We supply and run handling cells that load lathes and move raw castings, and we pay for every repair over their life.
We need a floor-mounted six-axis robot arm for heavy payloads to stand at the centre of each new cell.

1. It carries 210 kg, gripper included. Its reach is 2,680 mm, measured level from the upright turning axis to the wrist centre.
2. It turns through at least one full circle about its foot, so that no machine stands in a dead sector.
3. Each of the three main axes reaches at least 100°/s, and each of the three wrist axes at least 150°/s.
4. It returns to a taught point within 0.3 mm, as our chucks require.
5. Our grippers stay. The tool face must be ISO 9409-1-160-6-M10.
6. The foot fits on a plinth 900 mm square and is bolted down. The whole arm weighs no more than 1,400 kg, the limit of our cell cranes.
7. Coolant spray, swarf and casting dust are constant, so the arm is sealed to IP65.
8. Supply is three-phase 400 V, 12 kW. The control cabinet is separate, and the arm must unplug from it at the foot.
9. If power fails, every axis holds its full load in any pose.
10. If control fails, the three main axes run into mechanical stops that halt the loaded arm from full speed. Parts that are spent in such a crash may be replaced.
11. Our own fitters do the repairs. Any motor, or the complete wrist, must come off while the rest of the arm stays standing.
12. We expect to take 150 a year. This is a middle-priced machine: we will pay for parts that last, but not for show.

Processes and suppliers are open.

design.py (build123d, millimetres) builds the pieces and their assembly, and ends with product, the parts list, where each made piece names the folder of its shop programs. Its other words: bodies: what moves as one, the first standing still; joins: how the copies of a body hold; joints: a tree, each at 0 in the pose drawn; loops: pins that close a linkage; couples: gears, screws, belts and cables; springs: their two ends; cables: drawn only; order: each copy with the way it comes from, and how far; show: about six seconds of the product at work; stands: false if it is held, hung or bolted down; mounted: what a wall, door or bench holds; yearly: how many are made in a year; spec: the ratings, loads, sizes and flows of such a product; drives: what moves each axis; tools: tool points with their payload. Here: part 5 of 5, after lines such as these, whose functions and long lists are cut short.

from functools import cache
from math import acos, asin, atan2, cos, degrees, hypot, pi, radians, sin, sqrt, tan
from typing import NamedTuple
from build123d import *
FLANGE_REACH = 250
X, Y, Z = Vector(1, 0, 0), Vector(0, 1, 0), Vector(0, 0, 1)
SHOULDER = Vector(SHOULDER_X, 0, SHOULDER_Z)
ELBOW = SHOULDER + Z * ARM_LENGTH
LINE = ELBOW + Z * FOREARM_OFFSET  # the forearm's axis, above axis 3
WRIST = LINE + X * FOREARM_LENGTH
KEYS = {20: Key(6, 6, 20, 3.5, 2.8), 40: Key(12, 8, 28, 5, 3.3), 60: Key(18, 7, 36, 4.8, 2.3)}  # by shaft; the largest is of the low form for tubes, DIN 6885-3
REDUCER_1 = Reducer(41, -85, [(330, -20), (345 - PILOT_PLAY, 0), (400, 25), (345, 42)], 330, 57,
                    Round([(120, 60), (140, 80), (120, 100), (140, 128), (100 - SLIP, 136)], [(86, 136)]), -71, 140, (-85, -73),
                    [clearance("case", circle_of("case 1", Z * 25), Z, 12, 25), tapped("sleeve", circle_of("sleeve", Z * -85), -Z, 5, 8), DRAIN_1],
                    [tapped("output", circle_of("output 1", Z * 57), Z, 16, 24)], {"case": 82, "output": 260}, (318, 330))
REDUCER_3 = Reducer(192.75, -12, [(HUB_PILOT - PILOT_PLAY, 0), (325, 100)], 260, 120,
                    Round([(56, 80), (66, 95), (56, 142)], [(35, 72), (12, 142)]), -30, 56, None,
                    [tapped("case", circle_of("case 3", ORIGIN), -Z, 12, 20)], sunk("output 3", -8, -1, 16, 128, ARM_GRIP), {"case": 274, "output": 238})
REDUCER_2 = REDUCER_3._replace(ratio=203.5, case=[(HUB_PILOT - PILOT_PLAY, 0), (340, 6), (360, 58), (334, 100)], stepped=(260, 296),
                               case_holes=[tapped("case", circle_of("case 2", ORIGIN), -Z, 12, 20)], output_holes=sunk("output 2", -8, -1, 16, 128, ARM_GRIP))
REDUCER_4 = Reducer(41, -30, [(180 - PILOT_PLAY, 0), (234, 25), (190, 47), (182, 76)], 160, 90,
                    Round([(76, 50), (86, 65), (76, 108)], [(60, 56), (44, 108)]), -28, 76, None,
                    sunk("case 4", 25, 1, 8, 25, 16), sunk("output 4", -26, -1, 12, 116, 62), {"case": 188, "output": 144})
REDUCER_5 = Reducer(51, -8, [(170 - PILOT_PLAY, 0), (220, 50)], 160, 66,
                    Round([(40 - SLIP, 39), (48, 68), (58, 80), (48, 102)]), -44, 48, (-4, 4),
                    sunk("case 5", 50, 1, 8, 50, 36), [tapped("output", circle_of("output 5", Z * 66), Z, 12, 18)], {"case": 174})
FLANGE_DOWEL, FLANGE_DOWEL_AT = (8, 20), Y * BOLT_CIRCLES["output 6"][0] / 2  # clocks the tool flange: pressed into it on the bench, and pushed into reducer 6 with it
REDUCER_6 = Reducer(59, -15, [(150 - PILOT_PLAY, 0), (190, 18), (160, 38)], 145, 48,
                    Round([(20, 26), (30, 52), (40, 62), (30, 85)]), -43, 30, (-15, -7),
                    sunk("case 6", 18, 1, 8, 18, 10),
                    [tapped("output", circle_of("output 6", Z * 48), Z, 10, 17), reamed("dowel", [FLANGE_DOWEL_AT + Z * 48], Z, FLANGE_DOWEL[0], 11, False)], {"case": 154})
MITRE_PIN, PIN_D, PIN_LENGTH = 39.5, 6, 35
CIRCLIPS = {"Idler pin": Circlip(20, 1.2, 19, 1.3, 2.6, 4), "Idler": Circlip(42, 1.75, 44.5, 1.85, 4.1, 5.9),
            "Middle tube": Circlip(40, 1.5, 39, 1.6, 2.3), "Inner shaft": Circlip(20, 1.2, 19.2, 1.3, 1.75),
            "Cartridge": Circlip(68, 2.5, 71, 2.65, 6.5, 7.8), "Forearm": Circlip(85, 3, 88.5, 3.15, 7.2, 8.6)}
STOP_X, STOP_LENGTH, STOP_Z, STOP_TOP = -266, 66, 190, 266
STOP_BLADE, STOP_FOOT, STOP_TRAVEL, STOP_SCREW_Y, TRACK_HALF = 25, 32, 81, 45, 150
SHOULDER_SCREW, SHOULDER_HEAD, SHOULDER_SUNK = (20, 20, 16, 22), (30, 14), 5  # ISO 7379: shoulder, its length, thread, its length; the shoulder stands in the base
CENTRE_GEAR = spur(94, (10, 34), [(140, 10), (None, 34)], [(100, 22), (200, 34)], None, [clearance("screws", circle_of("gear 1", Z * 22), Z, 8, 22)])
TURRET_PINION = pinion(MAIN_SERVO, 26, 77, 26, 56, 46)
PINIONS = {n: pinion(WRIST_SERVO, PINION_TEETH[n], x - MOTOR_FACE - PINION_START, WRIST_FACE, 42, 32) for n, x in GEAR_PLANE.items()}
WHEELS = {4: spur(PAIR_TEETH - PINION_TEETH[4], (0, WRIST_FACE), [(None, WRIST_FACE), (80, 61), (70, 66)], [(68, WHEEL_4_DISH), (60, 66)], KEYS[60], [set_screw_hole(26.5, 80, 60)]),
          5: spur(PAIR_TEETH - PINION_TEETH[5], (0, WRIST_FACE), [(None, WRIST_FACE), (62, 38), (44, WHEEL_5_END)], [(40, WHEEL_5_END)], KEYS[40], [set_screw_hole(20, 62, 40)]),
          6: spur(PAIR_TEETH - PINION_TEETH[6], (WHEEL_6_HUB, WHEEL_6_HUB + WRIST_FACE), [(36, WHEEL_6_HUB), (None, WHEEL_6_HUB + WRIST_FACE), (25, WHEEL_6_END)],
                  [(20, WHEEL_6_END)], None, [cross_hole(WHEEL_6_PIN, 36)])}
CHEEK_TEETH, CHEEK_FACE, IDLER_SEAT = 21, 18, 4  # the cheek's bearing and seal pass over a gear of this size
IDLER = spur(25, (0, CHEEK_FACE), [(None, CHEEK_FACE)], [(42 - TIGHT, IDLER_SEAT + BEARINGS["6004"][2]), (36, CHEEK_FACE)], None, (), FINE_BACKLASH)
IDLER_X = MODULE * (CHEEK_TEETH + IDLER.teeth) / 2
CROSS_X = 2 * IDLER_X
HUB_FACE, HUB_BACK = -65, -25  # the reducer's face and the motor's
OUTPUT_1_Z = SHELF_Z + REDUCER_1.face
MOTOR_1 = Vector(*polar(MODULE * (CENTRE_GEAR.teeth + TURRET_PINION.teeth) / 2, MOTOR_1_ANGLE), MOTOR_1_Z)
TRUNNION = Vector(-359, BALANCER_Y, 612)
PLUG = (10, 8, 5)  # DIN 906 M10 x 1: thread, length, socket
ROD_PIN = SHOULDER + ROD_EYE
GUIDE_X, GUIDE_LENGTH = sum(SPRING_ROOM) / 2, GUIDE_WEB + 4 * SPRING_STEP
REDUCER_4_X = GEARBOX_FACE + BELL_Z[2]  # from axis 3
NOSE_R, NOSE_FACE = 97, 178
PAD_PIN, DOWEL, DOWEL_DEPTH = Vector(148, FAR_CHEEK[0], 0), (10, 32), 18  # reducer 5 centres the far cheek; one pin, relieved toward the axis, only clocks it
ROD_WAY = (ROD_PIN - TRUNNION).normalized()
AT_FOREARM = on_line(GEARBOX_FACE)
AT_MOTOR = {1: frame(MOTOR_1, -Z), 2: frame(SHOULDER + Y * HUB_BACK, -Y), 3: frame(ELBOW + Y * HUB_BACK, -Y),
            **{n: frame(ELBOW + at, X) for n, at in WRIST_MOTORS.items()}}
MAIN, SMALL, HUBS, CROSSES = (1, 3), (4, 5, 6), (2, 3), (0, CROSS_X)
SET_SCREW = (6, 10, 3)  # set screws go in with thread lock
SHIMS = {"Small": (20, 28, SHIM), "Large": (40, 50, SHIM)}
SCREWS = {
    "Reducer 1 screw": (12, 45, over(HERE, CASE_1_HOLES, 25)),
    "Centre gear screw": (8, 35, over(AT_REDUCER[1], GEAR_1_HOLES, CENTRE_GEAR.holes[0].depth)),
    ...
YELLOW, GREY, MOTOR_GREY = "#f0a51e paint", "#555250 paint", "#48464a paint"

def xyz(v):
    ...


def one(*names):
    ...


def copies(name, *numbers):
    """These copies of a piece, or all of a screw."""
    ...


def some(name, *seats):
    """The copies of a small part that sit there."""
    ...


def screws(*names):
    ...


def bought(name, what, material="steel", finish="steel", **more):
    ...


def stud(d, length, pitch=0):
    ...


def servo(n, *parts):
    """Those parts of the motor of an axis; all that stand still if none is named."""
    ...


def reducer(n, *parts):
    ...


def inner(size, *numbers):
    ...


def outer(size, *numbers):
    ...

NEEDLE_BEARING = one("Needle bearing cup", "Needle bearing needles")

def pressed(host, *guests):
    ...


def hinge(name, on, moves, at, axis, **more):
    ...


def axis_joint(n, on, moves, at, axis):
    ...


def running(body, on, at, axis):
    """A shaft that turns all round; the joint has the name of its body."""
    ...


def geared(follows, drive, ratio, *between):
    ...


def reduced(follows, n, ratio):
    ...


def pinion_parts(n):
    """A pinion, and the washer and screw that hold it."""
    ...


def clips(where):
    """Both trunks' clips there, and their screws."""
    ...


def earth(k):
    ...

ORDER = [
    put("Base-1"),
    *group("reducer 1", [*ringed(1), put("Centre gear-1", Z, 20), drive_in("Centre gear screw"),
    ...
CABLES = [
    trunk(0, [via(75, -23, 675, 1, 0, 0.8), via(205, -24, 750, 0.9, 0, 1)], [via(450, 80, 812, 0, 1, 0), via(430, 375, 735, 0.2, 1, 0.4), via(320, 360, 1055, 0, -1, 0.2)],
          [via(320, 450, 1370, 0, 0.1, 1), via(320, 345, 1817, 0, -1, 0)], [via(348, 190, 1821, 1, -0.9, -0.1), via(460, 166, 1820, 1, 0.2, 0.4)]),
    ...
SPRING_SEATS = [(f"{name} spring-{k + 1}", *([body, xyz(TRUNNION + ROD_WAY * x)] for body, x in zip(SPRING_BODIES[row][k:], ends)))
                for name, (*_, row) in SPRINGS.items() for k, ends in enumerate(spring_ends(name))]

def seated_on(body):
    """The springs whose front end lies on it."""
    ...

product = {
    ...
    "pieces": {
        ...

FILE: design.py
        **bought("Shoulder screw", "shoulder screw {} x {}, M{}, ISO 7379, 12.9".format(*SHOULDER_SCREW), finish="blackened steel", threads=stud(*SHOULDER_SCREW[2:])),
        **bought("Grease plug", "taper screw plug DIN 906 M10x1", threads=stud(*PLUG[:2], 1)),
        **{k: v for name, d in (("Key", 40), ("Small key", 20)) for k, v in bought(name, "parallel key DIN 6885 A {} x {} x {}".format(*KEYS[d])).items()},
        **bought("Low key", "parallel key DIN 6885-3 A {} x {} x {}".format(*KEYS[60])),
        **{k: v for name, c in CIRCLIPS.items() for k, v in bought(
            f"{name} circlip", f"{c.kind} {c.d} x {c.thickness}", "spring steel", "blackened steel", flexible=True).items()},
        **{k: v for name, size in SHIMS.items() for k, v in bought(f"{name} shim", "shim ring DIN 988 {} x {} x {}".format(*size)).items()},
        **bought("Locating pin", "diamond locating pin {} x {}, hardened".format(*DOWEL)), "Flange dowel": {"bought": "ISO2338 {}x{}".format(*FLANGE_DOWEL)},
        **bought("Cross pin", f"slotted spring pin ISO 8752 {PIN_D} x {PIN_LENGTH}, heavy duty", "spring steel"),
        "Set screw": {"bought": "ISO4026 M{}x{}".format(*SET_SCREW)},
        **{name: {"bought": f"ISO4762 M{d}x{length}", **({"finish": YELLOW} if name in ("Forearm screw", "Cover screw") else {})} for name, (d, length, _) in SCREWS.items()}},

    "bodies": {
        "base": ["Base-1"],
        "drag stop": one("Stop slide", "Stop blade") + copies("Stop pad", 1, 2) + screws("Stop pad screw"),
        "turret": one("Turret", "Sleeve seal", "Bundle clip", "Clip screw") + clips("turret") + copies("Trunnion pin", 1, 2) + some("Grease plug", "deck", "shoulder") + earth(3)
        + some("Grease nipple", "trunnions") + reducer(1, "output", "output O-ring") + reducer(2, "case", "case O-ring") + servo(1) + servo(2)
        + screws("Turret screw", "Motor 1 screw", "Motor 2 screw", "Reducer 2 screw", "Near trunnion screw, thread lock", "Far trunnion screw, thread lock"),
        "input 1": reducer(1, "input") + one("Centre gear") + screws("Centre gear screw"),
        "motor 1": servo(1, "rotor") + pinion_parts(1),
        "lower arm": one("Lower arm", "Rod pin") + [copy for n in HUBS for copy in reducer(n, "output", "output O-ring")] + earth(2) + clips("lower guide") + clips("upper guide")
        + [copy for name in ("Stop pin", "Buffer", "Cable guide") for copy in copies(name, 1, 2)] + screws("Arm screw", "Guide screw", "Rod pin screw, thread lock")
        + inner("SL045007", 1) + some("Grease nipple", "eye"),
        "motor 2": servo(2, "rotor") + reducer(2, "input"),
        "barrel": one("Balancer barrel", "Front seat", "Rod wiper", "Balancer lid", "Breather") + seated_on("barrel")
        + [copy for name in ("Rod bush", "Trunnion bush", "Lid plug") for copy in copies(name, 1, 2)] + screws("Lid screw, thread lock"),
        "rod": one("Rod", "Piston", "Rod collar", "Rod eye") + outer("SL045007", 1) + some("Set screw", "piston", "eye"),
        "spring guide": one("Spring guide") + copies("Rod bush", 3) + seated_on("spring guide"),
        "upper arm": one("Elbow housing", "Junction box", "Forearm", "Forearm O-ring", "Forearm circlip") + copies("Forearm seal", 1, 2) + some("Grease plug", "elbow", "gearbox", "bell") + earth(4) + clips("motor 3")
        + reducer(3, "case", "case O-ring") + reducer(4, "case", "case O-ring") + outer("6912", 1)
        + [copy for n in (3, *SMALL) for copy in servo(n)] + screws("Reducer 3 screw", "Motor 3 screw", "Wrist motor screw", "Forearm screw", "Reducer 4 screw", "Junction box screw"),
        "motor 3": servo(3, "rotor") + reducer(3, "input"),
        **{f"motor {n}": servo(n, "rotor") + pinion_parts(n) for n in SMALL},
        "shaft 4": one("Outer tube", "Wheel 4") + reducer(4, "input") + copies("Low key", 1, 2) + some("Set screw", "wheel 4") + inner("6912", 1) + outer("6808", 1, 2),
        "wrist": one("Wrist body", "Bearing cartridge", "Cartridge circlip", "Cross sleeve") + reducer(4, "output", "output O-ring") + reducer(5, "case", "case O-ring") + some("Grease plug", "drum")
        + outer("6008", 1) + outer("6810", 1) + outer("6004", 1, 2) + inner("6912", 2) + screws("Wrist screw", "Reducer 5 screw"),
        "shaft 5": one("Middle tube", "Middle tube circlip", "Wheel 5", "Wrist tube", "Large mitre gear", "Thrust bearing needles")
        + [copy for name in ("Key", "Set screw", "Large shim") for copy in some(name, "wheel 5", "mitre")]
        + inner("6808", 1, 2) + inner("6810", 1) + inner("6008", 1) + outer("6804", 1, 2) + outer("6704", 1, 2) + NEEDLE_BEARING,
        "input 5": reducer(5, "input") + one("Input mitre gear") + [copy for name in ("Key", "Set screw", "Large shim") for copy in some(name, "input")],
        "shaft 6": one("Inner shaft", "Inner shaft circlip", "Wheel 6", "Wrist shaft", "Shaft mitre gear", "Small key", "Mitre washer", "Mitre screw, thread lock", "Thrust bearing washer")
        + some("Cross pin", "wheel 6") + some("Small shim", "mitre", "wheel 6") + inner("6804", 1, 2) + inner("6704", 1, 2),
        **{f"cross {k}": copies("Cross shaft", k) + copies("Small mitre gear", k) + some("Cross pin", f"cross {k}") + some("Small shim", f"cross {k}", f"gear {k}")
           + inner("6004", 2 * k - 1, 2 * k) for k in (1, 2)},
        "hand": one("Pitch housing", "Far cheek", "Locating pin", "Gear cover", "Cheek seal", "Idler pin", "Idler pin circlip") + copies("Cross sleeve", 2)
        + reducer(5, "output") + reducer(6, "case", "case O-ring") + some("Grease plug", "cheek", "nose")
        + outer("6912", 2) + outer("6004", 3, 4) + inner("6004", 5) + screws("Cheek screw", "Pad screw", "Cover screw", "Reducer 6 screw"),
        "idler": one("Idler", "Idler circlip") + outer("6004", 5),
        "input 6": reducer(6, "input") + copies("Small mitre gear", 3) + some("Cross pin", "input"),
        "flange": one("Tool flange", "Flange dowel") + reducer(6, "output") + screws("Flange screw")},

    "joins": [
        ["Stop blade-1", "Stop slide-1", "weld"], *pressed("Cable sleeve-1", copies("Edge bush", 1, 2)),
        *pressed("Turret-1", one("Sleeve seal")), *pressed("Balancer barrel-1", copies("Trunnion bush", 1, 2)),
        *pressed("Lower arm-1", copies("Stop pin", 1, 2)), *pressed("Stop pin-1", copies("Buffer", 1)), *pressed("Stop pin-2", copies("Buffer", 2)),
        *pressed("Front seat-1", copies("Rod bush", 1, 2), one("Rod wiper")), *pressed("Spring guide-1", copies("Rod bush", 3)),
        *pressed("Rod eye-1", outer("SL045007", 1)),
        *pressed("Forearm-1", outer("6912", 1), copies("Forearm seal", 1, 2)), *pressed("Outer tube-1", inner("6912", 1), outer("6808", 1, 2)),
        *pressed("Middle tube-1", inner("6808", 1, 2), outer("6804", 1), outer("6704", 1, 2)),
        *pressed("Inner shaft-1", inner("6804", 1), inner("6704", 1, 2), some("Cross pin", "wheel 6")),
        *pressed("Wrist tube-1", inner("6810", 1), inner("6008", 1), outer("6804", 2), one("Needle bearing cup")),
        *pressed("Wrist shaft-1", inner("6804", 2)),
        *pressed("Wrist body-1", one("Bearing cartridge", "Cross sleeve")), *pressed("Bearing cartridge-1", outer("6008", 1)),
        *pressed("Reducer 6 input-1", some("Cross pin", "input")), *pressed("Tool flange-1", one("Flange dowel")),
        *pressed("Cross sleeve-1", outer("6004", 2), inner("6912", 2)), *pressed("Cross sleeve-2", outer("6004", 4)),
        *pressed("Cross shaft-1", inner("6004", 1, 2), some("Cross pin", "cross 1")), *pressed("Cross shaft-2", inner("6004", 3, 4), some("Cross pin", "cross 2")),
        *pressed("Pitch housing-1", one("Cheek seal", "Idler pin", "Locating pin"), copies("Cross sleeve", 2), outer("6912", 2)),
        *pressed("Idler pin-1", inner("6004", 5)), *pressed("Idler-1", outer("6004", 5))],

    "joints": [
        axis_joint(1, "base", "turret", Z * OUTPUT_1_Z, Z), axis_joint(2, "turret", "lower arm", SHOULDER + Y * HUB_FACE, Y),
        axis_joint(3, "lower arm", "upper arm", ELBOW + Y * HUB_FACE, Y), axis_joint(4, "upper arm", "wrist", LINE + X * REDUCER_4_X, X),
        axis_joint(5, "wrist", "hand", WRIST, Y), axis_joint(6, "hand", "flange", WRIST + X * NOSE_FACE, X),
        {"name": "drag stop", "type": "slide", "on": "base", "moves": "drag stop", "at": [STOP_X, 0, STOP_Z], "axis": xyz(Y), "range": [-STOP_TRAVEL, STOP_TRAVEL]},
        hinge("barrel", "turret", "barrel", TRUNNION, Y),
        {"name": "rod", "type": "slide", "on": "barrel", "moves": "rod", "at": xyz(TRUNNION), "axis": xyz(ROD_WAY)},  # the lower arm sets its stroke
        {"name": "spring guide", "type": "slide", "on": "barrel", "moves": "spring guide", "at": xyz(TRUNNION + ROD_WAY * GUIDE_X), "axis": xyz(ROD_WAY)},
        running("input 1", "turret", Z * OUTPUT_1_Z, Z), running("motor 1", "turret", MOTOR_1, Z), running("motor 2", "turret", AT_MOTOR[2].position, Y),
        running("motor 3", "upper arm", AT_MOTOR[3].position, Y), *(running(f"motor {n}", "upper arm", AT_MOTOR[n].position, X) for n in SMALL),
        *(running(f"shaft {n}", "upper arm", AT_FOREARM.position, X) for n in SMALL), running("input 5", "wrist", WRIST, Y),
        running("cross 1", "hand", WRIST, Y), running("idler", "hand", WRIST + X * IDLER_X, Y),
        running("cross 2", "hand", WRIST + X * CROSS_X, Y), running("input 6", "hand", WRIST + X * NOSE_FACE, X)],
    "loops": [{"between": ["rod", "lower arm"], "at": xyz(ROD_PIN), "axis": xyz(Y)}],
    "couples": [
        reduced("input 1", 1, REDUCER_1.ratio), geared("motor 1", "input 1", -CENTRE_GEAR.teeth / TURRET_PINION.teeth, *one("Turret pinion", "Centre gear")),
        reduced("motor 2", 2, REDUCER_2.ratio), reduced("motor 3", 3, -REDUCER_3.ratio),
        reduced("shaft 4", 4, REDUCER_4.ratio), reduced("input 5", 5, REDUCER_5.ratio), reduced("input 6", 6, REDUCER_6.ratio),
        geared("shaft 5", "input 5", 1, *one("Large mitre gear", "Input mitre gear")),
        geared("cross 2", "input 6", 1, *copies("Small mitre gear", 2, 3)), geared("idler", "cross 2", -CHEEK_TEETH / IDLER.teeth, "Idler-1", "Cross shaft-2"),
        geared("cross 1", "idler", -IDLER.teeth / CHEEK_TEETH, "Cross shaft-1", "Idler-1"), geared("shaft 6", "cross 1", -1, *one("Shaft mitre gear", "Small mitre gear")),
        *(geared(f"motor {n}", f"shaft {n}", -WHEELS[n].teeth / PINIONS[n].teeth, *one(f"Pinion {n}", f"Wheel {n}")) for n in SMALL),
        geared("spring guide", "rod", 0.5, *one("Spring guide", "Piston"))],  # equal springs on either side keep the guide half way
    "springs": [{"copy": copy, "from": front, "to": rear} for copy, rear, front in SPRING_SEATS],
    # Rated and peak are the reducers' ratings; the motors give more. Motor 6 turns with axis 4 as well as with axis 5
    "drives": [{"joint": f"axis {n}", "by": servo(n, "stator", "rotor"), "rated": rated, "peak": peak, "speed": speed, "brake": True, **({"with": f"axis {n - 1}"} if n > 4 else {})}
               for n, (rated, peak, speed) in enumerate([(4000, 10000, 120), (6300, 15750, 115), (4900, 12250, 112), (1300, 3200, 179), (1300, 3200, 172), (720, 1800, 220)], 1)],
    "tools": [{"on": "Tool flange-1", "at": xyz(WRIST + X * FLANGE_REACH), "payload_kg": 210}],
    "cables": CABLES,
    "order": ORDER,
    "show": [
        {"move": {"axis 1": -50, "axis 2": 42, "axis 3": 3, "axis 5": 45}, "seconds": 1.1},
        {"move": {"axis 2": 5, "axis 3": -5, "axis 5": 90}, "seconds": 0.8},
        {"move": {"axis 1": 140, "axis 2": -20, "axis 3": 20, "axis 4": 90}, "seconds": 1.7},
        {"move": {"axis 2": 32, "axis 3": -32, "axis 6": 180}, "seconds": 1},
        {"move": {"axis 1": 60, "axis 2": 0, "axis 3": 0, "axis 4": 0}, "seconds": 0.9},
        {"move": {"axis 1": 0, "axis 5": 0}, "seconds": 0.8}],
    "spec": {"grams": 1260000,
             "volts": 400, "watts": 12000, "ip": 65, "mates": [["Tool flange-1", "PCD 160"]]},
    "stands": False, "mounted": ["Base-1"]}
